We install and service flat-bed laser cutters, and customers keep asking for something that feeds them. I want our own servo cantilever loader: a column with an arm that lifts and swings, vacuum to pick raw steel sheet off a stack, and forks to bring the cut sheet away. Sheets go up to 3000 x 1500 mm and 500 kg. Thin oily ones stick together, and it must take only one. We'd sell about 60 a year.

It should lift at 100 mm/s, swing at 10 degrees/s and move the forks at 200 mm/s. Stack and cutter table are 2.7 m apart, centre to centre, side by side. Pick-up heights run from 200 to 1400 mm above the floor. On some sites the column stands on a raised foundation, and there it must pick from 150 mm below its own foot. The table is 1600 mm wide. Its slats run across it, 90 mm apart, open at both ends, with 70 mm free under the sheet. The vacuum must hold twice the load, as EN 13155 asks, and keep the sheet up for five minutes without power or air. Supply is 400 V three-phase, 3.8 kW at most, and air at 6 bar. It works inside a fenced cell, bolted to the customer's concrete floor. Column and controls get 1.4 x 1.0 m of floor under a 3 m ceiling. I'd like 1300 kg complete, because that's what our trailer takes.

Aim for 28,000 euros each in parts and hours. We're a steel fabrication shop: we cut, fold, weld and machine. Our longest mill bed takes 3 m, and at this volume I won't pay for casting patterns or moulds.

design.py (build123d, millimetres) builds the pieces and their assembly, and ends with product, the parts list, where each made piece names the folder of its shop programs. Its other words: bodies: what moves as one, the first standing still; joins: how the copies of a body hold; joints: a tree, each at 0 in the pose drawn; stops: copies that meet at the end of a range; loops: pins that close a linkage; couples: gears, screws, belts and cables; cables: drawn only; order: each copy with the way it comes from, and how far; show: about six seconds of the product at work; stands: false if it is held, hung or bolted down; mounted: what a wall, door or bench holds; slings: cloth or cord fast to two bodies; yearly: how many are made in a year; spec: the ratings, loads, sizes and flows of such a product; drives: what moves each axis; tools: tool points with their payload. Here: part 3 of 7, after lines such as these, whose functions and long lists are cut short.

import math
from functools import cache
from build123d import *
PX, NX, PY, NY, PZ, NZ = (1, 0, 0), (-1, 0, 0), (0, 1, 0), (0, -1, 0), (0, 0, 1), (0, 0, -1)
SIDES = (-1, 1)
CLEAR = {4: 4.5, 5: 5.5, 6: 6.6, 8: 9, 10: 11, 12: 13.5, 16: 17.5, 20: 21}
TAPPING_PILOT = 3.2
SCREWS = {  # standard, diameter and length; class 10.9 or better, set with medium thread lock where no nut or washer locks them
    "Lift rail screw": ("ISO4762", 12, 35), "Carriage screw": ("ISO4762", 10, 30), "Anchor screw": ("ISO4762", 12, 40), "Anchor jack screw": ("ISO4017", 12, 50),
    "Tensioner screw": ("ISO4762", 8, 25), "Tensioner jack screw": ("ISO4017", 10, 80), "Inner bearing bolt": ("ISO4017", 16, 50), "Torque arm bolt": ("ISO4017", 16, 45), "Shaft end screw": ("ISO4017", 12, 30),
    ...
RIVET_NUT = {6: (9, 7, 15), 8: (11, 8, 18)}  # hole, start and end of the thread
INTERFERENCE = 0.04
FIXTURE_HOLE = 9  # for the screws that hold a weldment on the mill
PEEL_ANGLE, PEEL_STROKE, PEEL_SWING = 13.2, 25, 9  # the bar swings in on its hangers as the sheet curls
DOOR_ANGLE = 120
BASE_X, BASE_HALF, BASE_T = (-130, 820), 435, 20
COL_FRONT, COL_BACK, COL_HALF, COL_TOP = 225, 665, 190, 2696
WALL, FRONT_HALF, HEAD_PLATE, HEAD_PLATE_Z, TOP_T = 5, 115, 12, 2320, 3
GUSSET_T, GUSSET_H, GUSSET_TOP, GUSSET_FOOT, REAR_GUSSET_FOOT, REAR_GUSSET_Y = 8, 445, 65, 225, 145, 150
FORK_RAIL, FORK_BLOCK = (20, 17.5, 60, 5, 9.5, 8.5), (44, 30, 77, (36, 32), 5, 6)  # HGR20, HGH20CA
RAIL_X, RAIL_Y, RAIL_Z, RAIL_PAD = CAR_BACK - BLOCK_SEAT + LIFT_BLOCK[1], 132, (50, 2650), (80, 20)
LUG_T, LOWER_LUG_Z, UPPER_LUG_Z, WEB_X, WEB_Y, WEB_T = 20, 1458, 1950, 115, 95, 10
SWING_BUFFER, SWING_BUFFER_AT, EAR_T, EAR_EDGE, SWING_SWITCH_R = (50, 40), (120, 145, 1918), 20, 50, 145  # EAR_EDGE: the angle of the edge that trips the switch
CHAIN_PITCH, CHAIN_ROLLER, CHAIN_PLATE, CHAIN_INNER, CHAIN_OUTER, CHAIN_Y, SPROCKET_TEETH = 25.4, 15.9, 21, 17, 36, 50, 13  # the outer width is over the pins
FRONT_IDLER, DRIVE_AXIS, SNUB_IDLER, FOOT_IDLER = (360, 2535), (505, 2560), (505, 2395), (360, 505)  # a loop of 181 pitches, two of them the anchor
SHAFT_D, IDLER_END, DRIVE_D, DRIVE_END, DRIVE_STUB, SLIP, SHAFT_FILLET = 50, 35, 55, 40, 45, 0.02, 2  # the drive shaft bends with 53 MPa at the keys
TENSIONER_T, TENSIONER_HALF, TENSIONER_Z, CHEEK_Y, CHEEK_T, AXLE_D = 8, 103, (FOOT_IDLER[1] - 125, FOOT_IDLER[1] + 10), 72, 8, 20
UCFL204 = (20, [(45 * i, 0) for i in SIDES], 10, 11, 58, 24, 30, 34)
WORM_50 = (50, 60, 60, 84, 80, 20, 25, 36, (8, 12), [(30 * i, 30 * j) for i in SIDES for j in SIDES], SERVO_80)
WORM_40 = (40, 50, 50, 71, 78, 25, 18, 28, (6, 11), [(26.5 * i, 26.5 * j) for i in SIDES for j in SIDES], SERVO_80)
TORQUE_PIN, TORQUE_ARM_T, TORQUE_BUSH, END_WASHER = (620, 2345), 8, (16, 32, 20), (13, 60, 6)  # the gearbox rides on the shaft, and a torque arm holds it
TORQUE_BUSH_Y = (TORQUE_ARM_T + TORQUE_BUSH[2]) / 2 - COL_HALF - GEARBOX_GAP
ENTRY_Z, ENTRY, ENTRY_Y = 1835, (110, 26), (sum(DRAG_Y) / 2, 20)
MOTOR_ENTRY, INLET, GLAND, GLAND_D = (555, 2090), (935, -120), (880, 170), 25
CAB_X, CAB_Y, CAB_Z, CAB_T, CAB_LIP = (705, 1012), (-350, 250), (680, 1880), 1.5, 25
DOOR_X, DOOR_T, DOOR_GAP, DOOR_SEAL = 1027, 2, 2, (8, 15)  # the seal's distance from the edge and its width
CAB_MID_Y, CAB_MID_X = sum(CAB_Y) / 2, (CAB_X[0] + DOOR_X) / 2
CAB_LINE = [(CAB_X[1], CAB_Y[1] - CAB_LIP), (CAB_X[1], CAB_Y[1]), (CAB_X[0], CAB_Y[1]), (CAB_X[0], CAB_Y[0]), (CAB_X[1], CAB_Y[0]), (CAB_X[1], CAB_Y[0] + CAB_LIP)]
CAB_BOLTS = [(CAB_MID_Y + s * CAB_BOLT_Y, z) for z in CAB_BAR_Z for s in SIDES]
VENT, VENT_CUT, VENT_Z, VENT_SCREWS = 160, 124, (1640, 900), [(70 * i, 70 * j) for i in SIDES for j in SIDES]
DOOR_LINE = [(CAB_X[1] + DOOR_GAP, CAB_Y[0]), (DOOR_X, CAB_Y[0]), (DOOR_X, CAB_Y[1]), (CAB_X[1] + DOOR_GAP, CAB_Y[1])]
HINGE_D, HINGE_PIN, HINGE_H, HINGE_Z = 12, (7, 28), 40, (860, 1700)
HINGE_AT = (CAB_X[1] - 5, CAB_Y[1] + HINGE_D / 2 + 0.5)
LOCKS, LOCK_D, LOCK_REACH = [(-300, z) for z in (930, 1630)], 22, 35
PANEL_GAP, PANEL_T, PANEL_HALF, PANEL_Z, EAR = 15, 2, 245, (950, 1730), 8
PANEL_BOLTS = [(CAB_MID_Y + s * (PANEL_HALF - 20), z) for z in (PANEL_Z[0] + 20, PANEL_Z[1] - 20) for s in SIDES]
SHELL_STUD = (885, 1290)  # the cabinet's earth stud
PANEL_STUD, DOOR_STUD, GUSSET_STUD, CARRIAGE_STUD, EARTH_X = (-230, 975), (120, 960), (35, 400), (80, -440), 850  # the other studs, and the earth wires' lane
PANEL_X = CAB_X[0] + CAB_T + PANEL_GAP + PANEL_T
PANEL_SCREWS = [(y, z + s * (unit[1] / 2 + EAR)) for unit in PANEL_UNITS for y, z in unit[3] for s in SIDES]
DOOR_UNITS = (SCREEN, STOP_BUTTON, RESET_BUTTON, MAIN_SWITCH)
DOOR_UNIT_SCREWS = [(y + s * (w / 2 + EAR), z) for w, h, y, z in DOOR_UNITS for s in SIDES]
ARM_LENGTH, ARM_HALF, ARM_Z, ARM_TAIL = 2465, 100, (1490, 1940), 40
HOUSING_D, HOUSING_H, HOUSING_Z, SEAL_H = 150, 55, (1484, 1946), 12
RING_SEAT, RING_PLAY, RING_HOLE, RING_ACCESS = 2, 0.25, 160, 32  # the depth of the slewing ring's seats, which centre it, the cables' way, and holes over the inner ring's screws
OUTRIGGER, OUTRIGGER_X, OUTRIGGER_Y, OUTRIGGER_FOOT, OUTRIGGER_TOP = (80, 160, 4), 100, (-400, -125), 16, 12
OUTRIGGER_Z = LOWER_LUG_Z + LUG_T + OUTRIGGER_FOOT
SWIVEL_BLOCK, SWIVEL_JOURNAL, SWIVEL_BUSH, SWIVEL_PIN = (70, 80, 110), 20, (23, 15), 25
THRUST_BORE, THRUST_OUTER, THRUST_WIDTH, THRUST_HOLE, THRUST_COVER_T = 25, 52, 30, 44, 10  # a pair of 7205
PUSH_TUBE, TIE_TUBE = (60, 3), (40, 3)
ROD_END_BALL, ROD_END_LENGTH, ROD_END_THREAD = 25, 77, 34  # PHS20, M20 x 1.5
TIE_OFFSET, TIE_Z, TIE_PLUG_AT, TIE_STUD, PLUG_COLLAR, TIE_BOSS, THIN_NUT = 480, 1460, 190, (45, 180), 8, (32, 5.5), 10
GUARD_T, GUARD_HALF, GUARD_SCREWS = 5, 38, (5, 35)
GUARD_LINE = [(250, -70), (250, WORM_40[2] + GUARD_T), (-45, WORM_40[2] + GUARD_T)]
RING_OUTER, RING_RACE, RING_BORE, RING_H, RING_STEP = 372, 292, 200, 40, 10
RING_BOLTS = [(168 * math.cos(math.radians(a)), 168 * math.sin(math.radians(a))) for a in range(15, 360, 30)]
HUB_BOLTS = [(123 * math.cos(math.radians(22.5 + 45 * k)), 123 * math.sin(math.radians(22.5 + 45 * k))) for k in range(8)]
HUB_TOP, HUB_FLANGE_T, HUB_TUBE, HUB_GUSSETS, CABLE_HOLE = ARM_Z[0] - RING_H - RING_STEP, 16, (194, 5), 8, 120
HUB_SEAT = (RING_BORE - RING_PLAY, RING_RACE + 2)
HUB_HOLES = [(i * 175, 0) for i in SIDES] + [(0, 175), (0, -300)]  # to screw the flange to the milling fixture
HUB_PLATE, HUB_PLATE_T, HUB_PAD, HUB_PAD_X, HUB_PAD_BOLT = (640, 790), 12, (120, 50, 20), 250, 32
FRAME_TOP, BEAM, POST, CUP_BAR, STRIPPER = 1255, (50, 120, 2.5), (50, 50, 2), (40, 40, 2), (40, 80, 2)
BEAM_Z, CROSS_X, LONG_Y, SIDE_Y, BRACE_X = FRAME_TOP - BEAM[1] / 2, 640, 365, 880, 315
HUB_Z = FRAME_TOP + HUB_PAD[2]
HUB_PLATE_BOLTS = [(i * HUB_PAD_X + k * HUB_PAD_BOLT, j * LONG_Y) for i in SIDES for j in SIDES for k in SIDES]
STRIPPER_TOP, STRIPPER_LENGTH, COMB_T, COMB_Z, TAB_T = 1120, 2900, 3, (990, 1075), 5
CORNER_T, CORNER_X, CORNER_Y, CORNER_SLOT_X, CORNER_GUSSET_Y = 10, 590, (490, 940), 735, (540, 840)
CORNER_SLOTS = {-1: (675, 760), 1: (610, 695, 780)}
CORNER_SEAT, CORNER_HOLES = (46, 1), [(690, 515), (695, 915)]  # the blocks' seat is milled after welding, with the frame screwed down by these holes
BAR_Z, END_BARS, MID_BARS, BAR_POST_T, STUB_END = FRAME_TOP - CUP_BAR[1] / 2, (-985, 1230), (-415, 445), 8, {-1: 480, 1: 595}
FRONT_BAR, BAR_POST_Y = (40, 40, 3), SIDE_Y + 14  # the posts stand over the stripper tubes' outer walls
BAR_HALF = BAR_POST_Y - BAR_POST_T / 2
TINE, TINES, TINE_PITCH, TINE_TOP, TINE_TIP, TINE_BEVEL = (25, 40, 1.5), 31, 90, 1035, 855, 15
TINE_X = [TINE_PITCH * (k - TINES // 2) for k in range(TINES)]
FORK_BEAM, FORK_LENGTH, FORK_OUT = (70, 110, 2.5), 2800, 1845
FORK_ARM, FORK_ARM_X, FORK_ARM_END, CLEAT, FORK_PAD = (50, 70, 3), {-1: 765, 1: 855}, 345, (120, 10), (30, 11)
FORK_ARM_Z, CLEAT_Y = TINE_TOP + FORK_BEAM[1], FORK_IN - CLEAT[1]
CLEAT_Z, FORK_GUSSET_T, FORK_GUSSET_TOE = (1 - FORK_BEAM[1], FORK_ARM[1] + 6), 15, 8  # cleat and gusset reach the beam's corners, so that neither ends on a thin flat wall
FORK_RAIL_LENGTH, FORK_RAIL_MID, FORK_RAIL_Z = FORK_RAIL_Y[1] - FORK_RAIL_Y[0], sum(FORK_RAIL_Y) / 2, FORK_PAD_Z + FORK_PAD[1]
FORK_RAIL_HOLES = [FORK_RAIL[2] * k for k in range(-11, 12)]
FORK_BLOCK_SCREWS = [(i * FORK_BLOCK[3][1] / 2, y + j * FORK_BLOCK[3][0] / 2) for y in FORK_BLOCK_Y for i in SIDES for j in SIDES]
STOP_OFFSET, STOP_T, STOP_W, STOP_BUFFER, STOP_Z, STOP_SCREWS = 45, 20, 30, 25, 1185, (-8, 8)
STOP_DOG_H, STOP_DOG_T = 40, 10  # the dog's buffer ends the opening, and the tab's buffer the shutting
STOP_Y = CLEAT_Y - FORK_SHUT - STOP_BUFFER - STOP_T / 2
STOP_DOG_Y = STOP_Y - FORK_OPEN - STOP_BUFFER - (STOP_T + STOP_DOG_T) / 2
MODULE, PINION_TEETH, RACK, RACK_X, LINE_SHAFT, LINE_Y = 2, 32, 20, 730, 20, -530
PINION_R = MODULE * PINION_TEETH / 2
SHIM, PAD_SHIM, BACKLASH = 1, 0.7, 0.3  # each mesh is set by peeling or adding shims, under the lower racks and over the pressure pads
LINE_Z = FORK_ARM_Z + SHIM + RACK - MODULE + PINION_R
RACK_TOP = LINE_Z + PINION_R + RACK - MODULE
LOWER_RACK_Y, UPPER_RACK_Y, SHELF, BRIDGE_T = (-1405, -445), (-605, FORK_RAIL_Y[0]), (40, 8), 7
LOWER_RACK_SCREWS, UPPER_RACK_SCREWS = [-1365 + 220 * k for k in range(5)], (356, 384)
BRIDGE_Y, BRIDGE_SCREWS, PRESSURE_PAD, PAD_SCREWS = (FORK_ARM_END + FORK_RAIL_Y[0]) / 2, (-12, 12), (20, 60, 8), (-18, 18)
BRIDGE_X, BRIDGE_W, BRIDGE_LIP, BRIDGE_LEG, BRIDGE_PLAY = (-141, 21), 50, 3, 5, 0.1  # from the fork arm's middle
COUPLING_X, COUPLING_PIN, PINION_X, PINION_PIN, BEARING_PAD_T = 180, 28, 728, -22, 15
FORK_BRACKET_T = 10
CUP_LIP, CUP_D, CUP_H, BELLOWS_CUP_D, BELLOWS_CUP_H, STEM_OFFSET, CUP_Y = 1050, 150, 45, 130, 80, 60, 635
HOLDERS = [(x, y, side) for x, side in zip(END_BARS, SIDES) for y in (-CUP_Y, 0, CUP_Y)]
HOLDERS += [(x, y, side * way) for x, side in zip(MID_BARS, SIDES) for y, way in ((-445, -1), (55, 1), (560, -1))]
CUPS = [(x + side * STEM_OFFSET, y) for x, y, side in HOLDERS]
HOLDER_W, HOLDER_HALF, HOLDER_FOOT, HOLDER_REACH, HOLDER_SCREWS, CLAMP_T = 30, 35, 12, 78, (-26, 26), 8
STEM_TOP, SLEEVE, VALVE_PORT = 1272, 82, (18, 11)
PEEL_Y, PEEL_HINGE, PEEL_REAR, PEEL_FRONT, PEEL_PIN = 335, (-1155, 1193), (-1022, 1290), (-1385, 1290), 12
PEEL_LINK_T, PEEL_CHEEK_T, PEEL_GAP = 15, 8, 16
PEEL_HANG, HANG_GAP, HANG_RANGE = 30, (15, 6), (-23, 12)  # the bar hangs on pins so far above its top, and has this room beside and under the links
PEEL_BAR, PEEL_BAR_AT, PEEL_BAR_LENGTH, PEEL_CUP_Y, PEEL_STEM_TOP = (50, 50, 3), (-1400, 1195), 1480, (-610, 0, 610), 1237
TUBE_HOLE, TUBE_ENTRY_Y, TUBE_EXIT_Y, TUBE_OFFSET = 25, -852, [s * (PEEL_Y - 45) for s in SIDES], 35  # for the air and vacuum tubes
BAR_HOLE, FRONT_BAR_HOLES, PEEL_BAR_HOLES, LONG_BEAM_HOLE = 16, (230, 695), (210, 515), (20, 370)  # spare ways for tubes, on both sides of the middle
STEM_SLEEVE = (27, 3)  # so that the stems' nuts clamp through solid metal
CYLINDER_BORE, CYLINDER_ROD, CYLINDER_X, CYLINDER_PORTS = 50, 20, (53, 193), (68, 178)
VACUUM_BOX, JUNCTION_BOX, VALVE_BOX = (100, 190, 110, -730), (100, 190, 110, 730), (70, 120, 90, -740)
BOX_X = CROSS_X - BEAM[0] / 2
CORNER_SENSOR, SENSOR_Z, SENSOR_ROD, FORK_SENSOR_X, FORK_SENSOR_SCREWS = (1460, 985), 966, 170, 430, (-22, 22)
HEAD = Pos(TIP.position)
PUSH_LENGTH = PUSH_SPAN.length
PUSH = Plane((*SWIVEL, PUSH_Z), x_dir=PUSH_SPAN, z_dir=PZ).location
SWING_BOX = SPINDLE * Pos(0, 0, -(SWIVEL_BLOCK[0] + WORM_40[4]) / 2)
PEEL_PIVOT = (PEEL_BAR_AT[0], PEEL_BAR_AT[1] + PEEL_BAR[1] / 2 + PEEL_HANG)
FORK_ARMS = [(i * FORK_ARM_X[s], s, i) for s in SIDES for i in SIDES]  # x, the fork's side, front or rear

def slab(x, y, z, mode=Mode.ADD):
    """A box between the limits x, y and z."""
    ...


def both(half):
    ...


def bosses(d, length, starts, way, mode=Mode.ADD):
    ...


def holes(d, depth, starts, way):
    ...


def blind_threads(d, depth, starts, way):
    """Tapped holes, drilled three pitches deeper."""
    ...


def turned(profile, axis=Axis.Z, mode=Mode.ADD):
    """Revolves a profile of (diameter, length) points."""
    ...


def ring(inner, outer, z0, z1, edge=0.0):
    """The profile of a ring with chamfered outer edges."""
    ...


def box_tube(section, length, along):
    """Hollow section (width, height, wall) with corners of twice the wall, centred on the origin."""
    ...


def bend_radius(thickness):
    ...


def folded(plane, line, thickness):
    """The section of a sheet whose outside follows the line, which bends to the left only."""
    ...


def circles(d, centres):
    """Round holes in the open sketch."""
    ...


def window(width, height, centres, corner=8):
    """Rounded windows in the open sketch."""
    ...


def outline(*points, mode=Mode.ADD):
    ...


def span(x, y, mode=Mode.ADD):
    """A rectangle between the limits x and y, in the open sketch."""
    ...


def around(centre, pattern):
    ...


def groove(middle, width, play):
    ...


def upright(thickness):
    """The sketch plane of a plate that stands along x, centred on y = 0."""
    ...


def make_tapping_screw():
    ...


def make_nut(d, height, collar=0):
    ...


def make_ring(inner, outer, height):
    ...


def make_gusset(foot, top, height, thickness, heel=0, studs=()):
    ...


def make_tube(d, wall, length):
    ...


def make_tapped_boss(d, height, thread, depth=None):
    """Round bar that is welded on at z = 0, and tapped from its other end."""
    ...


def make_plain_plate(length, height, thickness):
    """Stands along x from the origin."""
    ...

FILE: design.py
def make_tie_tube():
    return make_tube(*TIE_TUBE, ARM_LENGTH - 2 * (TIE_PLUG_AT + PLUG_COLLAR))


def make_tie_plug():
    d, inside = TIE_TUBE[0], TIE_TUBE[0] - 2 * TIE_TUBE[1] - 0.4
    with BuildPart() as plug:
        turned([(20, 0), (d - 2, 0), (d, 1), (d, PLUG_COLLAR), (inside, PLUG_COLLAR), (inside, 34), (inside - 2, 35), (20, 35)])
    return plug.part


def make_tie_boss():
    """Welded into a plate; the rod end's ball is bolted to its face at z = 0."""
    hole, collar = TIE_BOSS
    with BuildPart() as boss:
        turned([(20, 0), (27, 0), (hole + 4, collar - 2), (hole + 4, collar), (hole - 0.4, collar), (hole - 0.4, collar + 15), (hole - 2.4, collar + 16), (20, collar + 16)])
    return boss.part


def make_rod_end():
    with BuildPart() as end:
        bosses(50, 18, [(0, 0, -9)], PZ)
        turned([(0, 18), (17, 18), (27.5, 34), (27.5, ROD_END_LENGTH - 12), (34, ROD_END_LENGTH - 10), (34, ROD_END_LENGTH), (0, ROD_END_LENGTH)], Axis.X)
        with Locations((0, 0, 12), (0, 0, -12)):
            Box(84, 60, 6, mode=Mode.SUBTRACT)
        Sphere(17.5, mode=Mode.SUBTRACT)
        holes(20, ROD_END_THREAD, [(ROD_END_LENGTH, 0, 0)], NX)
    return end.part


def make_rod_end_ball():
    with BuildPart() as ball:
        Sphere(17.45)
        Box(40, 40, ROD_END_BALL, mode=Mode.INTERSECT)
        holes(20.1, 40, [(0, 0, -20)], PZ)
    return ball.part


def make_motor_guard():
    with BuildPart() as guard:
        extrude(folded(upright(2 * GUARD_HALF), GUARD_LINE, GUARD_T), amount=2 * GUARD_HALF)
        holes(CLEAR[6], GUARD_T, [(x, 0, WORM_40[2]) for x in GUARD_SCREWS], PZ)
    return guard.part


# Head pivot and hub


def race(d):
    return [(d, RING_STEP + 8), (d + 10, RING_STEP + 15), (d, RING_STEP + 22)]


def make_slewing_outer_ring():
    with BuildPart() as piece:
        turned([(RING_RACE + 0.1, RING_STEP), *race(RING_RACE + 0.1), (RING_RACE + 0.1, RING_STEP + RING_H), (RING_OUTER, RING_STEP + RING_H), (RING_OUTER, RING_STEP)])
        holes(16, RING_H, [(x, y, RING_STEP) for x, y in RING_BOLTS], PZ)
    return piece.part


def make_slewing_inner_ring():
    with BuildPart() as piece:
        turned([(RING_BORE, 0), (RING_RACE, 0), *race(RING_RACE), (RING_RACE, RING_H), (RING_BORE, RING_H)])
        holes(CLEAR[16], RING_H, [(x, y, 0) for x, y in HUB_BOLTS], PZ)
        holes(26, 16, [(x, y, RING_H) for x, y in HUB_BOLTS], NZ)
    return piece.part


def make_hub_flange():
    """With the lever for the tie rod."""
    with BuildPart() as flange:
        with BuildSketch() as plan:
            outline((-140, -120), (-30, -TIE_OFFSET - 32), (30, -TIE_OFFSET - 32), (140, -120))
            fillet(plan.vertices().group_by(Axis.Y)[0], 25)
            Circle(RING_OUTER / 2 + 6)
            circles(RING_HOLE, [(0, 0)])
            circles(16, HUB_BOLTS)
            circles(TIE_BOSS[0], [(0, -TIE_OFFSET)])
            circles(FIXTURE_HOLE, HUB_HOLES)
        extrude(amount=HUB_FLANGE_T + RING_SEAT)
        turned(ring(*HUB_SEAT, HUB_FLANGE_T, HUB_FLANGE_T + RING_SEAT), mode=Mode.SUBTRACT)
    return flange.part


HUB_H = HUB_TOP - HUB_FLANGE_T - HUB_Z - HUB_PLATE_T


def make_hub_tube():
    return make_tube(*HUB_TUBE, HUB_H)


def make_hub_gusset():
    with BuildPart() as gusset:
        with BuildSketch(upright(8)):
            outline((0, 0), (173, 0), (173, 8), (92, HUB_H), (0, HUB_H))
            circles(50, [(68, 78)])
        extrude(amount=8)
    return gusset.part


def make_hub_plate():
    with BuildPart() as plate:
        with BuildSketch():
            RectangleRounded(*HUB_PLATE, 10)
            window(84, 500, [(s * HUB_PLATE[0] / 2, 0) for s in SIDES], 15)
            circles(CABLE_HOLE, [(0, 0)])
            circles(CLEAR[16], HUB_PLATE_BOLTS)
        extrude(amount=HUB_PLATE_T)
    return plate.part


# Head frame


def make_frame_tube(section, length, along):
    with BuildPart() as tube:
        box_tube(section, length, along)
    return tube.part


def box_screws(box):
    return [box[3] + s * (box[1] / 2 + EAR) for s in SIDES]


def make_cross_beam(boxes, inward):
    with BuildPart() as beam:
        box_tube(BEAM, 2 * SIDE_Y - POST[0], "Y")
        holes(LINE_SHAFT + 4, BEAM[0], [(-BEAM[0] / 2, LINE_Y, LINE_Z - BEAM_Z)], PX)
        holes(RIVET_NUT[6][0], BEAM[2], [(inward * BEAM[0] / 2, y, 0) for box in boxes for y in box_screws(box)], (-inward, 0, 0))
    return beam.part


def make_front_cross_beam():
    return make_cross_beam([VALVE_BOX], 1)


def make_rear_cross_beam():
    return make_cross_beam([VACUUM_BOX, JUNCTION_BOX], -1)


def make_long_beam():
    with BuildPart() as beam:
        box_tube(BEAM, 2 * CROSS_X - BEAM[0], "X")
        holes(LONG_BEAM_HOLE[0], BEAM[0], [(s * LONG_BEAM_HOLE[1], -BEAM[0] / 2, 0) for s in SIDES], PY)
    return beam.part


def make_middle_beam():
    return make_frame_tube(BEAM, SIDE_Y - LONG_Y - BEAM[0], "Y")


def make_brace():
    return make_frame_tube(POST, 2 * LONG_Y - BEAM[0], "Y")


def make_side_chord():
    return make_frame_tube(POST, 2 * CROSS_X + POST[0], "X")


def make_side_post():
    return make_frame_tube(POST, FRAME_TOP - POST[1] - STRIPPER_TOP, "Z")


def make_stripper_tube():
    with BuildPart() as tube:
        box_tube(STRIPPER, STRIPPER_LENGTH, "X")
        holes(TAPPING_PILOT, STRIPPER[2], [(FORK_SENSOR_X + x, 0, STRIPPER[1] / 2) for x in FORK_SENSOR_SCREWS], NZ)
    return tube.part


def make_stripper_comb():
    with BuildPart() as comb:
        with BuildSketch(upright(COMB_T)):
            span(both(FORK_LENGTH / 2), (0, COMB_Z[1] - COMB_Z[0]))
            window(TINE[0] + 10, 2 * (TINE_TOP + 5 - COMB_Z[0]), [(x, 0) for x in TINE_X], 4)
        extrude(amount=COMB_T)
    return comb.part


def make_sensor_tab():
    x, y = CORNER_SENSOR[0], CORNER_SENSOR[1] - SIDE_Y
    with BuildPart() as tab:
        with BuildSketch():
            outline((-160, -14), (40, -14), (40, y + 25), (-40, y + 25), (-40, 55), (-160, 14))
            circles(CLEAR[12], [(0, y)])
        extrude(amount=TAB_T / 2, both=True)
    return tab.part


def make_bar_post():
    height = FRAME_TOP + 6 - STRIPPER_TOP
    with BuildPart() as post:
        with BuildSketch(upright(BAR_POST_T)):
            outline((-62, 0), (62, 0), (28, height - 55), (28, height), (-28, height), (-28, height - 55))
            window(32, 32, [(0, BAR_Z - STRIPPER_TOP)], 3)
        extrude(amount=BAR_POST_T)
    return post.part


def make_rear_bar():
    return make_frame_tube(CUP_BAR, 2 * BAR_HALF, "Y")


def make_front_bar():
    """It carries the peeler, whose tubes run inside it; they leave where it is least stressed."""
    with BuildPart() as bar:
        box_tube(FRONT_BAR, 2 * BAR_HALF, "Y")
        holes(TUBE_HOLE, FRONT_BAR[2], [(0, TUBE_ENTRY_Y, -FRONT_BAR[1] / 2)], PZ)
        holes(TUBE_HOLE, FRONT_BAR[2], [(FRONT_BAR[0] / 2, y, 0) for y in TUBE_EXIT_Y], NX)
        holes(BAR_HOLE, FRONT_BAR[2], [(-FRONT_BAR[0] / 2, s * y, 0) for y in FRONT_BAR_HOLES for s in SIDES], PX)
    return bar.part


def make_middle_bar():
    return make_frame_tube(CUP_BAR, 2 * LONG_Y - BEAM[0], "Y")


STUB_START = LONG_Y + BEAM[0] / 2


def make_short_stub():
    return make_frame_tube(CUP_BAR, STUB_END[-1] - STUB_START, "Y")


def make_long_stub():
    return make_frame_tube(CUP_BAR, STUB_END[1] - STUB_START, "Y")


def make_hub_pad():
    with BuildPart() as pad:
        slab(both(HUB_PAD[0] / 2), both(HUB_PAD[1] / 2), (0, HUB_PAD[2]))
        holes(16, HUB_PAD[2], [(s * HUB_PAD_BOLT, 0, 0) for s in SIDES], PZ)
    return pad.part


def make_corner_plate(side, end):
    """Its underside lies on z = 0."""
    arm = FORK_ARM_X[side]
    with BuildPart() as plate:
        with BuildSketch():
            outline((CORNER_X, CORNER_Y[0]), (arm + 62, CORNER_Y[0]), (arm + 62, CORNER_Y[1]), (CORNER_X - 110, CORNER_Y[1] - 30), (CORNER_X - 110, SIDE_Y - 35), (CORNER_X, SIDE_Y - 35))
            span((CORNER_X, arm + 62), (SIDE_Y, CORNER_Y[1]))
            with Locations(*[(CORNER_SLOT_X, y) for y in CORNER_SLOTS[side]]):
                SlotOverall(90, 14, mode=Mode.SUBTRACT)
            circles(CLEAR[5], around((arm, 0), FORK_BLOCK_SCREWS))
            circles(CLEAR[5], [(arm + STOP_OFFSET + x, STOP_Y) for x in STOP_SCREWS])
            circles(CLEAR[6], CORNER_HOLES)
            if side < 0:
                circles(CLEAR[5], [(RACK_X, y - LINE_Y) for y in PAD_SCREWS])
        extrude(amount=CORNER_T)
        slab(groove(arm, CORNER_SEAT[0], 0), CORNER_Y, (0, CORNER_SEAT[1]), Mode.SUBTRACT)
        if side * end < 0:
            mirror(about=Plane.YZ, mode=Mode.REPLACE)
    return plate.part


def make_narrow_corner_plate():
    return make_corner_plate(-1, -1)


def make_mirrored_narrow_plate():
    return make_corner_plate(-1, 1)


def make_wide_corner_plate():
    return make_corner_plate(1, 1)


def make_mirrored_wide_plate():
    return make_corner_plate(1, -1)


def make_corner_gusset():
    """Its toe bears on the cross beam's bottom wall"""
    return make_gusset(140, 20, BEAM[1] - BEAM[2], 8, studs=[(32, 58)])


def make_bearing_pad():
    with BuildPart() as pad:
        with BuildSketch(Plane.YZ.offset(-BEARING_PAD_T / 2)):
            RectangleRounded(130, 66, 6)
            circles(LINE_SHAFT + 6, [(0, 0)])
            circles(UCFL204[2], UCFL204[1])
        extrude(amount=BEARING_PAD_T)
    return pad.part


def make_fork_gearbox_bracket():
    with BuildPart() as bracket:
        with BuildSketch(Plane.YZ):
            span((-48, -LINE_Y - STUB_START), both(50))
            circles(44, [(0, 0)])
            circles(CLEAR[WORM_50[8][0]], WORM_50[9])
        extrude(amount=FORK_BRACKET_T)
    return bracket.part


# Forks


def make_tine():
    """Its tip, at -y, slopes up toward the beam."""
    length = FORK_OUT - TINE_TIP
    with BuildPart() as tine:
        box_tube(TINE, length, "Y")
        split(bisect_by=Plane((0, -length / 2, -TINE[1] / 2), z_dir=(0, 1, -math.tan(math.radians(TINE_BEVEL)))))
    return tine.part


def make_fork_beam():
    return make_frame_tube(FORK_BEAM, FORK_LENGTH, "X")


def make_end_cap(section):
    with BuildPart() as cap:
        with BuildSketch():
            RectangleRounded(section[0] - 1, section[1] - 1, 2 * section[2])
        extrude(amount=2)
    return cap.part


def make_fork_beam_cap():
    return make_end_cap(FORK_BEAM)


def make_fork_arm():
    return make_frame_tube(FORK_ARM, CLEAT_Y - FORK_ARM_END, "Y")


def make_fork_cleat():
    with BuildPart() as cleat:
        with BuildSketch(upright(CLEAT[1])) as face:
            span(both(CLEAT[0] / 2), CLEAT_Z)
            fillet(face.vertices(), 5)
        extrude(amount=CLEAT[1])
    return cleat.part


def make_fork_gusset():
    with BuildPart() as gusset:
        with BuildSketch(upright(FORK_GUSSET_T)):
            outline((0, 0), (FORK_BEAM[0], 0), (FORK_BEAM[0], FORK_GUSSET_TOE), (FORK_GUSSET_TOE, FORK_ARM[1]), (0, FORK_ARM[1]))
        extrude(amount=FORK_GUSSET_T)
    return gusset.part


def make_fork_rail_pad():
    """Its top is milled after welding, in one set-up with the fork's other pad."""
    with BuildPart() as pad:
        slab(both(FORK_PAD[0] / 2), (FORK_ARM_END - FORK_RAIL_MID, FORK_RAIL_LENGTH / 2), (0, FORK_PAD[1]))
        holes(8, FORK_PAD[1], [(0, BRIDGE_Y + y - FORK_RAIL_MID, 0) for y in BRIDGE_SCREWS], PZ)
        holes(FORK_RAIL[3], FORK_PAD[1], [(0, y, 0) for y in FORK_RAIL_HOLES[::2]], PZ)
    return pad.part


def make_stop_dog():
    stud = STOP_OFFSET - FORK_ARM[0] / 2
    with BuildPart() as dog:
        with BuildSketch(upright(STOP_DOG_T)):
            span((0, stud + 14), both(STOP_DOG_H / 2))
            circles(6, [(stud, 0)])
        extrude(amount=STOP_DOG_T)
    return dog.part


def make_stop_tab():
    with BuildPart() as tab:
        with BuildSketch(upright(STOP_T)):
            span(both(STOP_W / 2), (-18, FRAME_TOP - STOP_Z))
            circles(6, [(0, 0)])
        extrude(amount=STOP_T)
        blind_threads(5, 12, [(x, 0, FRAME_TOP - STOP_Z) for x in STOP_SCREWS], NZ)
    return tab.part


def make_rack_shelf():
    with BuildPart() as shelf:
        slab((-RACK / 2, SHELF[0] - RACK / 2), LOWER_RACK_Y, both(SHELF[1] / 2))
        holes(CLEAR[6], SHELF[1], [(0, y, SHELF[1] / 2) for y in LOWER_RACK_SCREWS], NZ)
    return shelf.part


def make_shim(length, holes_at, d, thickness):
    with BuildPart() as shim:
        with BuildSketch():
            Rectangle(RACK, length)
            circles(CLEAR[d], [(0, y) for y in holes_at])
        extrude(amount=thickness)
    return shim.part


def make_rack(ends, screws):
    """Its back lies on z = 0; a tooth gap is at the pinion."""
    pitch, line, lean = math.pi * MODULE, RACK - MODULE, math.tan(math.radians(20))
    gap, root = pitch / 4 + BACKLASH / 2, line - 1.25 * MODULE
    places = [LINE_Y + pitch * k for k in range(math.ceil((ends[0] - LINE_Y) / pitch + 0.5), math.floor((ends[1] - LINE_Y) / pitch - 0.5) + 1)]
    flanks = [(-gap - lean * MODULE, RACK), (-gap + lean * (line - root), root), (gap - lean * (line - root), root), (gap + lean * MODULE, RACK)]
    with BuildPart() as rack:
        with BuildSketch(Plane.YZ.offset(-RACK / 2)):
            outline((ends[0], 0), (ends[0], RACK), *[(y + dy, z) for y in places for dy, z in flanks], (ends[1], RACK), (ends[1], 0))
        extrude(amount=RACK)
        holes(6, 13.5, [(0, y, 0) for y in screws], PZ)
    return rack.part


def make_pinion():
    """Involute teeth of 20 degrees, with a tooth on each axis."""
    angle = math.radians(20)

    def flank(radius, side, tooth):
        roll = math.acos(min(PINION_R * math.cos(angle) / radius, 1))
        turn = 2 * math.pi * tooth / PINION_TEETH + side * (math.pi / 2 / PINION_TEETH + math.tan(angle) - angle - math.tan(roll) + roll)
        return radius * math.cos(turn), radius * math.sin(turn)

    radii = (PINION_R - 1.25 * MODULE, PINION_R, PINION_R + MODULE)
    with BuildPart() as pinion:
        with BuildSketch(Plane.XY.offset(-RACK / 2)):
            with BuildLine():
                for k in range(PINION_TEETH):
                    for side in SIDES:
                        ThreePointArc(*[flank(r, side, k) for r in radii])
                    Line(flank(radii[2], -1, k), flank(radii[2], 1, k))
                    Line(flank(radii[0], 1, k), flank(radii[0], -1, k + 1))
            make_face()
        extrude(amount=RACK)
        bosses(40, 22, [(0, 0, -RACK / 2)], NZ)
        holes(LINE_SHAFT, 60, [(0, 0, RACK / 2)], NZ)
        holes(6, 40, [(0, -20, PINION_PIN)], PY)
    return pinion.part


LINE_SHAFT_X = (COUPLING_X + 5, PINION_X + RACK / 2)


def make_line_shaft():
    with BuildPart() as shaft:
        turned(ring(0, LINE_SHAFT - SLIP, 0, LINE_SHAFT_X[1] - LINE_SHAFT_X[0], 1))
        holes(6, LINE_SHAFT, [(0, -LINE_SHAFT / 2, x - LINE_SHAFT_X[0]) for x in (COUPLING_X + COUPLING_PIN, PINION_X + PINION_PIN)], PY)
    return shaft.part


def make_coupling():
    with BuildPart() as coupling:
        turned([(25, -50), (40, -50), (40, -17), (56, -15), (56, -3), (48, -3), (48, 3), (56, 3), (56, 15), (40, 17), (40, 50), (LINE_SHAFT, 50), (LINE_SHAFT, 4), (0, 4), (0, -4), (25, -4)])
        holes(6, 40, [(0, -20, s * COUPLING_PIN) for s in SIDES], PY)
    return coupling.part


BRIDGE_RACK_X, BRIDGE_DROP = RACK_X - FORK_ARM_X[1], RACK_TOP - FORK_RAIL_Z
BRIDGE_DEPTH = BRIDGE_DROP + BRIDGE_LEG
# Cuts into the underside: their limits, and the height of their floor
BRIDGE_CUTS = [((BRIDGE_X[0] - 8, -BRIDGE_X[1]), -BRIDGE_LIP), ((BRIDGE_RACK_X + 17, -BRIDGE_X[1]), 0), (groove(BRIDGE_RACK_X, RACK, BRIDGE_PLAY), 0), (groove(0, FORK_PAD[0], BRIDGE_PLAY), -BRIDGE_DROP)]


def make_rack_bridge():
    """One groove straddles the fork's rail pad and one the rack, so that the rack stays in line."""
    with BuildPart() as bridge:
        slab(BRIDGE_X, both(BRIDGE_W / 2), (-BRIDGE_DEPTH, BRIDGE_T))
        for limits, floor in BRIDGE_CUTS:
            slab(limits, both(BRIDGE_W), (-BRIDGE_DEPTH, floor), Mode.SUBTRACT)
        holes(CLEAR[8], BRIDGE_T + BRIDGE_DROP, [(0, y, BRIDGE_T) for y in BRIDGE_SCREWS], NZ)
        holes(CLEAR[6], BRIDGE_T, [(BRIDGE_RACK_X, y - BRIDGE_Y, BRIDGE_T) for y in UPPER_RACK_SCREWS], NZ)
    return bridge.part


def make_pressure_pad():
    with BuildPart() as pad:
        slab(both(PRESSURE_PAD[0] / 2), both(PRESSURE_PAD[1] / 2), (-PRESSURE_PAD[2], 0))
        holes(5, PRESSURE_PAD[2], [(0, y, 0) for y in PAD_SCREWS], NZ)
    return pad.part

# Suction cups and peeler


def make_cup_holder():
    """Its foot is clamped to the side of the bar, whose middle is the origin."""
    foot = CUP_BAR[0] / 2 + HOLDER_FOOT
    with BuildPart() as holder:
        with BuildSketch() as side:
            span((CUP_BAR[0] / 2, foot), both(HOLDER_HALF))
            span((foot, HOLDER_REACH), both(HOLDER_W / 2))
            fillet(side.vertices().filter_by_position(Axis.X, foot, foot).filter_by_position(Axis.Y, *both(HOLDER_W / 2)), 5)
        extrude(amount=HOLDER_W / 2, both=True)
        holes(20, HOLDER_W, [(STEM_OFFSET, -HOLDER_W / 2, 0)], PY)
        holes(CLEAR[6], HOLDER_FOOT, [(CUP_BAR[0] / 2, y, 0) for y in HOLDER_SCREWS], PX)
    return holder.part


def make_clamp_plate():
    with BuildPart() as plate:
        with BuildSketch(Plane.YZ):
            RectangleRounded(2 * HOLDER_HALF, HOLDER_W, 3)
            circles(6, [(y, 0) for y in HOLDER_SCREWS])
        extrude(amount=CLAMP_T)
    return plate.part


def make_stem(length):
    """A level compensator with its spring inside; it stands on the cup."""
    with BuildPart() as stem:
        turned([(5, -10), (12, -10), (12, 0), (14, 0), (14, length - SLEEVE), (20, length - SLEEVE), (20, length), (10, length), (10, length + 6), (5, length + 6)])
    return stem.part


def make_suction_cup():
    d, h = CUP_D, CUP_H
    with BuildPart() as cup:
        turned([(d - 8, 0), (d, 0), (d, 4), (d - 14, 16), (d - 44, 24), (d - 48, 34), (38, 36), (36, h), (12, h), (12, 22), (d - 56, 16), (d - 20, 9)])
    return cup.part


def make_bellows_cup():
    d, h = BELLOWS_CUP_D, BELLOWS_CUP_H
    with BuildPart() as cup:
        turned([(d - 8, 0), (d, 0), (d, 8), (d - 22, 20), (d - 2, 30), (d - 2, 38), (d - 24, 50), (d - 28, 64), (50, 68), (46, h), (12, h), (12, 56), (d - 38, 54), (d - 34, 46), (d - 12, 34), (d - 32, 20), (d - 10, 7)])
    return cup.part


def make_cup_valve():
    """A ball valve with a push-in tee."""
    with BuildPart() as valve:
        bosses(20, 24, [(0, 0, 0)], PZ)
        bosses(15, 2 * VALVE_PORT[0], [(0, -VALVE_PORT[0], VALVE_PORT[1])], PY)
        bosses(9, 6, [(0, 0, 24)], PZ)
        slab((-24, 8), both(5), (30, 40))
        holes(10, 7, [(0, 0, 0)], PZ)
        holes(5, VALVE_PORT[1], [(0, 0, 0)], PZ)
        holes(8.2, 2 * VALVE_PORT[0], [(0, -VALVE_PORT[0], VALVE_PORT[1])], PY)
    return valve.part


def make_peeler_cheek():
    """Its origin is the hinge."""
    bar, rear = Vector(END_BARS[0], BAR_Z) - Vector(PEEL_HINGE), Vector(PEEL_REAR) - Vector(PEEL_HINGE)
    with BuildPart() as cheek:
        with BuildSketch(upright(PEEL_CHEEK_T)) as side:
            outline((-20, -18), (bar.X + 36, -18), (bar.X + 36, bar.Y + 40), (rear.X + 32, bar.Y + 40), (rear.X + 32, rear.Y + 22), (rear.X - 22, rear.Y + 22), (rear.X - 22, 52), (45, 20), (-20, 20))
            fillet(side.vertices().group_by(Axis.X)[0], 15)
            window(CUP_BAR[0] + 0.3, CUP_BAR[1] + 0.3, [bar], 4)
            circles(PEEL_PIN, [(0, 0), rear])
            circles(12, [(bar.X - TUBE_OFFSET, bar.Y)])  # for the vacuum tube
        extrude(amount=PEEL_CHEEK_T)
    return cheek.part


def make_peeler_link():
    """Its origin is the hinge."""
    bar, front, pivot = (Vector(p) - Vector(PEEL_HINGE) for p in (PEEL_BAR_AT, PEEL_FRONT, PEEL_PIVOT))
    seat = bar + Vector(PEEL_BAR[0], PEEL_BAR[1]) / 2 + Vector(HANG_GAP)
    with BuildPart() as link:
        with BuildSketch(upright(PEEL_LINK_T)) as side:
            outline((20, -18), (20, 20), (-60, 24), (-140, 62), (front.X + 22, 72), (front.X + 22, front.Y + 20), (bar.X - 20, front.Y + 20), (bar.X - 20, seat.Y), (seat.X, seat.Y), (seat.X, -18))
            fillet(side.vertices().group_by(Axis.X)[-1] + side.vertices().group_by(Axis.Y)[-1], 15)
            circles(PEEL_PIN, [(0, 0), front, pivot])
            circles(10, [(-180, 40)])
        extrude(amount=PEEL_LINK_T)
    return link.part


def make_bar_hanger():
    """Its origin is the pin. The bar hangs free on it, so that the cups follow the sheet's edge inward as it curls."""
    with BuildPart() as hanger:
        with BuildSketch(upright(PEEL_CHEEK_T)):
            Circle(14)
            outline((-19, -PEEL_HANG), (19, -PEEL_HANG), (14, 0), (-14, 0))
            circles(PEEL_PIN, [(0, 0)])
        extrude(amount=PEEL_CHEEK_T)
    return hanger.part


def make_peeler_bar():
    with BuildPart() as bar:
        box_tube(PEEL_BAR, PEEL_BAR_LENGTH, "Y")
        holes(STEM_SLEEVE[0], PEEL_BAR[1], [(0, y, -PEEL_BAR[1] / 2) for y in PEEL_CUP_Y], PZ)
        holes(BAR_HOLE, PEEL_BAR[2], [(0, s * y, PEEL_BAR[1] / 2) for y in PEEL_BAR_HOLES for s in SIDES], NZ)
    return bar.part


def make_stem_sleeve():
    return make_tube(*STEM_SLEEVE, PEEL_BAR[1])


def make_peeler_bar_cap():
    return make_end_cap(PEEL_BAR)


PISTON_X = (CYLINDER_X[1] - 60, CYLINDER_X[1] - 35)


def make_cylinder_barrel():
    """Along x from its rear eye."""
    with BuildPart() as barrel:
        with BuildSketch(Plane.YZ.offset(CYLINDER_X[0]), Plane.YZ.offset(CYLINDER_X[1] - 30)):
            RectangleRounded(64, 64, 7)
        extrude(amount=30)
        bosses(58, CYLINDER_X[1] - CYLINDER_X[0], [(CYLINDER_X[0], 0, 0)], PX)
        bosses(7, CYLINDER_X[1] - CYLINDER_X[0], [(CYLINDER_X[0], 25 * i, 25 * j) for i in SIDES for j in SIDES], PX)
        bosses(36, 14, [(CYLINDER_X[1], 0, 0)], PX)
        slab((0, CYLINDER_X[0]), both(PEEL_LINK_T / 2), both(13))
        bosses(26, PEEL_LINK_T, [(0, -PEEL_LINK_T / 2, 0)], PY)
        bosses(12, 12, [(x, 0, 32) for x in CYLINDER_PORTS], PZ)
        holes(PEEL_PIN + 0.05, PEEL_LINK_T, [(0, -PEEL_LINK_T / 2, 0)], PY)
        holes(CYLINDER_BORE, PISTON_X[1] - PISTON_X[0] + PEEL_STROKE, [(PISTON_X[1], 0, 0)], NX)
        holes(CYLINDER_ROD + 0.1, 60, [(PISTON_X[1], 0, 0)], PX)
    return barrel.part


def make_cylinder_rod():
    """With piston and clevis."""
    eye = PEEL_REAR[0] - PEEL_FRONT[0]
    with BuildPart() as rod:
        bosses(CYLINDER_BORE - 0.1, PISTON_X[1] - PISTON_X[0], [(PISTON_X[0], 0, 0)], PX)
        bosses(CYLINDER_ROD, eye - 50 - PISTON_X[1], [(PISTON_X[1], 0, 0)], PX)
        slab((eye - 56, eye + 16), both(PEEL_GAP / 2 + PEEL_CHEEK_T), both(14))
        slab((eye - 34, eye + 16), both(PEEL_GAP / 2), both(14), Mode.SUBTRACT)
        holes(PEEL_PIN, 40, [(eye, -20, 0)], PY)
    return rod.part


CLEVIS_GRIP = PEEL_GAP + 2 * PEEL_CHEEK_T + 0.4


def make_clevis_pin():
    d = PEEL_PIN - 0.04
    with BuildPart() as pin:
        turned([(0, 4), (18, 4), (18, 0), (d, 0), (d, -CLEVIS_GRIP), (9, -CLEVIS_GRIP), (9, -CLEVIS_GRIP - 1.15), (d, -CLEVIS_GRIP - 1.15), (d, -CLEVIS_GRIP - 4), (d - 2, -CLEVIS_GRIP - 5), (0, -CLEVIS_GRIP - 5)])
    return pin.part


# Sensors and controls


def make_head_box(box):
    """It stands out along z, with an ear at each end."""
    depth, width, height, _ = box
    with BuildPart() as piece:
        with BuildSketch():
            RectangleRounded(width, height, 6)
        extrude(amount=depth)
        slab(both(width / 2 + 2 * EAR), both(15), (0, 4))
        holes(CLEAR[6], 4, [(s * (width / 2 + EAR), 0, 0) for s in SIDES], PZ)
    return piece.part


def make_beam_sensor():
    """It looks along -y, and hangs on a threaded rod."""
    with BuildPart() as sensor:
        slab(both(12), both(12), (-14, 22))
        bosses(18, 76, [(0, -50, 0)], PY)
        bosses(8, 30, [(0, 26, 0)], PY)
        bosses(10, 16, [(0, -38, 0)], PZ)
        holes(12, 14, [(0, 0, 22)], NZ)
    return sensor.part


def make_fork_sensor():
    with BuildPart() as sensor:
        slab(both(28), both(9), (0, 3))
        slab(both(16), both(14), (0, 34))
        holes(CLEAR[4], 3, [(x, 0, 0) for x in FORK_SENSOR_SCREWS], PZ)
    return sensor.part


CAB_HEIGHT = CAB_Z[1] - CAB_Z[0] - 2 * CAB_T


def make_cabinet_shell():
    with BuildPart() as shell:
        extrude(folded(Plane.XY.offset(CAB_Z[0] + CAB_T), CAB_LINE, CAB_T), amount=CAB_HEIGHT)
        with BuildSketch(Plane.YZ.offset(CAB_X[0])):
            with Locations(*[(y, ENTRY_Z) for y in ENTRY_Y]):
                RectangleRounded(*ENTRY, 8)
        extrude(amount=CAB_T, mode=Mode.SUBTRACT)
        holes(CLEAR[8], CAB_T, [(CAB_X[0], y, z) for y, z in CAB_BOLTS], PX)
        holes(CLEAR[8], CAB_T, [(SHELL_STUD[0], CAB_Y[0], SHELL_STUD[1])], PY)
        for side, y, z in zip(SIDES, CAB_Y, VENT_Z):
            slab((CAB_MID_X - VENT_CUT / 2, CAB_MID_X + VENT_CUT / 2), (y, y - side * CAB_T), (z - VENT_CUT / 2, z + VENT_CUT / 2), Mode.SUBTRACT)
            holes(TAPPING_PILOT, CAB_T, [(u, y, v) for u, v in around((CAB_MID_X, z), VENT_SCREWS)], (0, -side, 0))
    return shell.part


def make_cabinet_end(inlet):
    with BuildPart() as plate:
        with BuildSketch() as plan:
            span(CAB_X, CAB_Y)
            fillet(plan.vertices(), bend_radius(CAB_T) + CAB_T)
            if inlet:
                window(ENTRY[1], ENTRY[0], [INLET])
                circles(GLAND_D + 0.5, [GLAND])
        extrude(amount=CAB_T)
    return plate.part


def make_cabinet_roof():
    return make_cabinet_end(False)


def make_cabinet_floor():
    return make_cabinet_end(True)


def make_cabinet_lip():
    return make_plain_plate(CAB_Y[1] - CAB_Y[0] - 2 * CAB_LIP, CAB_LIP - CAB_T, CAB_T)


def make_cabinet_door():
    with BuildPart() as door:
        extrude(folded(Plane.XY.offset(CAB_Z[0] + DOOR_T), DOOR_LINE, DOOR_T), amount=CAB_Z[1] - CAB_Z[0] - 2 * DOOR_T)
        with BuildSketch(Plane.YZ.offset(DOOR_X)):
            for width, height, y, z in DOOR_UNITS:
                with Locations((y, z)):
                    RectangleRounded(width, height, 2)
        extrude(amount=-DOOR_T, mode=Mode.SUBTRACT)
        for d, centres in ((LOCK_D + 0.3, LOCKS), (CLEAR[8], [DOOR_STUD]), (TAPPING_PILOT, DOOR_UNIT_SCREWS)):
            holes(d, DOOR_T, [(DOOR_X, y, z) for y, z in centres], NX)
    return door.part


def make_door_end():
    with BuildPart() as strip:
        with BuildSketch() as plan:
            outline(*DOOR_LINE)
            fillet(plan.vertices().group_by(Axis.X)[-1], bend_radius(DOOR_T) + DOOR_T)
        extrude(amount=DOOR_T)
    return strip.part


def make_door_seal():
    """An 18 mm foam strip, drawn as the shut door squeezes it on the cabinet's lips."""
    (edge, width), (w, h) = DOOR_SEAL, (CAB_Y[1] - CAB_Y[0], CAB_Z[1] - CAB_Z[0])
    with BuildPart() as seal:
        with BuildSketch(Plane.YZ):
            RectangleRounded(w - 2 * edge, h - 2 * edge, 20)
            window(w - 2 * (edge + width), h - 2 * (edge + width), [(0, 0)], 5)
        extrude(amount=CAB_X[1] - DOOR_X + DOOR_T)
    return seal.part


def make_hinge_half(side):
    """The lower half has the pin and a leaf toward the cabinet, the upper half one toward the door; a tooth on each ends the swing."""
    (pin, length), tooth, start = HINGE_PIN, 4, 190 if side < 0 else -45
    with BuildPart() as half:
        with BuildSketch(Plane.XY.offset(side * tooth / 2)):
            Circle(HINGE_D / 2)
            span((0, 15) if side > 0 else (-18, 0), (CAB_Y[1] - HINGE_AT[1], -3))
        extrude(amount=side * HINGE_H)
        with BuildSketch(Plane.XZ.rotated((0, 0, start))):
            span((pin / 2 + 0.2, HINGE_D / 2 - 0.2), both(tooth / 2))
        revolve(axis=Axis.Z, revolution_arc=(350 - DOOR_ANGLE) / 2)
        if side < 0:
            bosses(pin - 0.1, length, [(0, 0, -tooth / 2)], PZ)
        else:
            holes(pin, length + 2, [(0, 0, -tooth / 2)], PZ)
    return half.part


LOCK_DEPTH = DOOR_X - CAB_X[1] + CAB_T


def make_lock_housing():
    """The door's outside lies on z = 0."""
    with BuildPart() as housing:
        turned([(12.1, 6), (LOCK_D, 6), (LOCK_D, -DOOR_T), (28, -DOOR_T), (28, -6), (20, -6), (20, 0.1 - LOCK_DEPTH), (10.1, 0.1 - LOCK_DEPTH), (10.1, -4.1), (12.1, -4.1)])
    return housing.part


def make_lock_cam():
    """A square for the key, and a tongue along -x that lies behind the cabinet's lip."""
    with BuildPart() as cam:
        turned([(0, -LOCK_DEPTH), (10, -LOCK_DEPTH), (10, -4), (12, -4), (12, 0), (0, 0)])
        slab(both(4), both(4), (0, 6))
        with BuildSketch(Plane.XY.offset(-LOCK_DEPTH)):
            with Locations(((9 - LOCK_REACH) / 2, 0)):
                SlotOverall(LOCK_REACH + 9, 18)
        extrude(amount=-4)
    return cam.part


def make_mounting_panel():
    with BuildPart() as panel:
        with BuildSketch(Plane.YZ):
            span((CAB_MID_Y - PANEL_HALF, CAB_MID_Y + PANEL_HALF), PANEL_Z)
            circles(CLEAR[8], [*PANEL_BOLTS, PANEL_STUD])
            circles(TAPPING_PILOT, PANEL_SCREWS)
        extrude(amount=PANEL_T)
    return panel.part


def make_panel_spacer():
    return make_tapped_boss(20, PANEL_GAP, 8)


def make_panel_unit(unit, screw=4):
    """A unit that stands out from the panel along x, with an ear above and below and rows of terminals."""
    width, height, depth, _ = unit
    with BuildPart() as piece:
        slab((0, depth - 6), both(width / 2), both(height / 2))
        slab((depth - 6, depth), both(width / 2 - 2), both(0.3 * height))
        slab((0, 3), both(width / 2), both(height / 2 + 2 * EAR))
        holes(CLEAR[screw], 3, [(0, 0, s * (height / 2 + EAR)) for s in SIDES], PX)
        holes(5, 4, [(depth - 6, 12 * k, s * 0.4 * height) for k in range(-int(width / 30), int(width / 30) + 1) for s in SIDES], NX)
    return piece.part


def make_door_unit(unit, knob=0):
    width, height, *_ = unit
    with BuildPart() as piece:
        slab((-40, 0), both(width / 2 - 1), both(height / 2 - 1))
        slab((0, 5), both(width / 2 + 2 * EAR), both(height / 2 + EAR))
        holes(CLEAR[4], 5, [(0, s * (width / 2 + EAR), 0) for s in SIDES], PX)
        if knob:
            turned([(0, 5), (22, 5), (22, 20), (knob, 22), (knob, 30), (knob - 12, 35), (0, 35)], Axis.X)
        else:
            slab((4, 5), both(width / 2 - 18), both(height / 2 - 20), Mode.SUBTRACT)
    return piece.part


def make_vent(depth):
    """A louvred filter; with a fan behind it, it is deeper."""
    with BuildPart() as vent:
        slab(both(VENT / 2), both(VENT / 2), (0, 6))
        slab(both(VENT_CUT / 2 - 1), both(VENT_CUT / 2 - 1), (-depth, 0))
        with GridLocations(0, 13, 1, 9):
            Box(112, 5, 2 * depth + 12, mode=Mode.SUBTRACT)
        holes(CLEAR[4], 6, [(x, y, 0) for x, y in VENT_SCREWS], PZ)
    return vent.part


# Places


def at(point, way, x_dir=None):
    """A place whose z axis points that way."""
    return Plane(point, x_dir=x_dir, z_dir=way).location


def corner(i, s):
    """Turns what is drawn for x and y above 0 over into that corner of the head."""
    return HEAD * at((0, 0, 0), (0, 0, i * s), (i, 0, 0))


def set_screw_seat(radius, z, name):
    return at((0, radius + SCREWS[name][2], z), PY)


OVER, ABOUT = Rot(180, 0, 0), Rot(0, 0, 180)
CORNERS = [(i, s) for s in SIDES for i in SIDES]
DRIVE = at((DRIVE_AXIS[0], 0, DRIVE_AXIS[1]), NY, PX)
DRIVE_SPROCKETS = [at((DRIVE_AXIS[0], s * CHAIN_Y, DRIVE_AXIS[1]), (0, s, 0), (-s, 0, 0)) for s in SIDES]
IDLER_SPROCKETS = [at((x, s * CHAIN_Y, z), (0, s, 0), (-s, 0, 0)) for x, z in (SNUB_IDLER, FRONT_IDLER) for s in SIDES]
IDLER_BEARINGS = [at((x, s * COL_HALF, z), (0, s, 0), (-s, 0, 0)) for x, z in (SNUB_IDLER, FRONT_IDLER) for s in SIDES]
DRIVE_BEARING = at((DRIVE_AXIS[0], COL_HALF, DRIVE_AXIS[1]), PY, NX)
INNER_BEARING = at((DRIVE_AXIS[0], HEAD_PLATE - COL_HALF, DRIVE_AXIS[1]), PY, NX)
TORQUE_EYE = at((TORQUE_PIN[0], TORQUE_BUSH_Y, TORQUE_PIN[1]), NY)
FOOT_AXLE = at((FOOT_IDLER[0], 0, FOOT_IDLER[1]), PY, PX)
LIFT_RAILS = [at((RAIL_X, s * RAIL_Y, 0), NX, PZ) for s in SIDES]
ROOT_ENDS = [Pos(0, 0, HOUSING_Z[0]), Pos(0, 0, HOUSING_Z[1]) * OVER]
GUARD = SWING_BOX * Rot(-90, 0, 0)
PUSH_END = PUSH * Pos(PUSH_LENGTH, 0, 0) * ABOUT
FORKS = {-1: HEAD * ABOUT, 1: HEAD}
FORK_ARM_LINES = [FORKS[s] * Pos(s * x, 0, 0) for x, s, i in FORK_ARMS]
FORK_RAILS = [line * Pos(0, 0, FORK_RAIL_Z) * Rot(0, 0, 90) for line in FORK_ARM_LINES]
STOP_TABS = [HEAD * Pos(x + i * STOP_OFFSET, s * STOP_Y, STOP_Z) for x, s, i in FORK_ARMS]
FORK_BUFFERS = [HEAD * at((x + i * STOP_OFFSET, s * y, STOP_Z), (0, s, 0)) for y in (STOP_Y + STOP_T / 2, STOP_DOG_Y + STOP_DOG_T / 2) for x, s, i in FORK_ARMS]
LINE_ENDS = [HEAD * at((0, LINE_Y, LINE_Z), (i, 0, 0), (0, 0, -i)) for i in SIDES]
LINE_BEARINGS = [HEAD * at((i * (BOX_X - BEARING_PAD_T), LINE_Y, LINE_Z), (-i, 0, 0), (0, -i, 0)) for i in SIDES]
BRIDGES = [FORKS[i] * Pos(FORK_ARM_X[1], i * BRIDGE_Y, RACK_TOP) for i in SIDES]
CUP_HOLDERS = [HEAD * at((x, y, BAR_Z), (0, -side, 0), (side, 0, 0)) for x, y, side in HOLDERS]
CUP_PLACES = [HEAD * Pos(x, y, 0) for x, y in CUPS]
PEEL_CUP_PLACES = [HEAD * Pos(PEEL_BAR_AT[0], y, 0) for y in PEEL_CUP_Y]
PEEL_PINS = [HEAD * at((x, s * PEEL_Y + CLEVIS_GRIP / 2 - 0.1, z), PY, PX) for x, z in (PEEL_HINGE, PEEL_REAR, PEEL_FRONT, PEEL_PIVOT) for s in SIDES]
HEAD_BOXES = [(HEAD * at((i * BOX_X, box[3], BEAM_Z), (-i, 0, 0), PY), box) for i, box in ((1, VACUUM_BOX), (1, JUNCTION_BOX), (-1, VALVE_BOX))]
SENSOR_RODS = [FORKS[s] * Pos(s * i * CORNER_SENSOR[0], CORNER_SENSOR[1], 0) for i, s in CORNERS]
FORK_SENSORS = [HEAD * Pos(FORK_SENSOR_X, s * SIDE_Y, STRIPPER_TOP) for s in SIDES]
VENTS = [at((CAB_MID_X, y, z), (0, s, 0), PX) for s, y, z in zip(SIDES, CAB_Y, VENT_Z)]
OUTRIGGER_TOP_Z, CAP_Z = OUTRIGGER_Z + OUTRIGGER[1], UPPER_LUG_Z - 2
DOOR_LOCKS = [at((DOOR_X, y, z), PX, PY) for y, z in LOCKS]
THRUST_Z = SWIVEL_BLOCK[0] / 2 - THRUST_WIDTH
GUSSET_FEET = [Pos(x, s * COL_HALF, BASE_T) * Rot(0, 0, 90 * s) for s in SIDES for x in (COL_FRONT + GUSSET_T / 2, COL_BACK - GUSSET_T / 2)]
SWING_SWITCH_Z = SWING_BUFFER_AT[2] + EAR_T / 2 + 3
# Earth studs: where the head bears, along the shank, and the thickness of the plate
EARTH_STUDS = [
    (at((PANEL_X - PANEL_T, *PANEL_STUD), PX), PANEL_T), (at((DOOR_X, *DOOR_STUD), NX), DOOR_T), (at((SHELL_STUD[0], CAB_Y[0], SHELL_STUD[1]), PY), CAB_T),
    (at((COL_BACK + GUSSET_STUD[0], REAR_GUSSET_Y - GUSSET_T / 2, BASE_T + GUSSET_STUD[1]), PY), GUSSET_T), (at((*CARRIAGE_STUD, OUTRIGGER_TOP_Z), PZ), OUTRIGGER_TOP),
]
IDLER_BORE, IDLER_RING = 47, 2 * (CHEEK_Y - CHAIN_Y) - 0.3

if __name__ == "__main__":
    tine, nut_20, nut_12, tapping_screw, cross_pin = make_tine(), make_nut(20, THIN_NUT), make_nut(12, 6), make_tapping_screw(), make_ring(3.6, 6 + INTERFERENCE, 40)
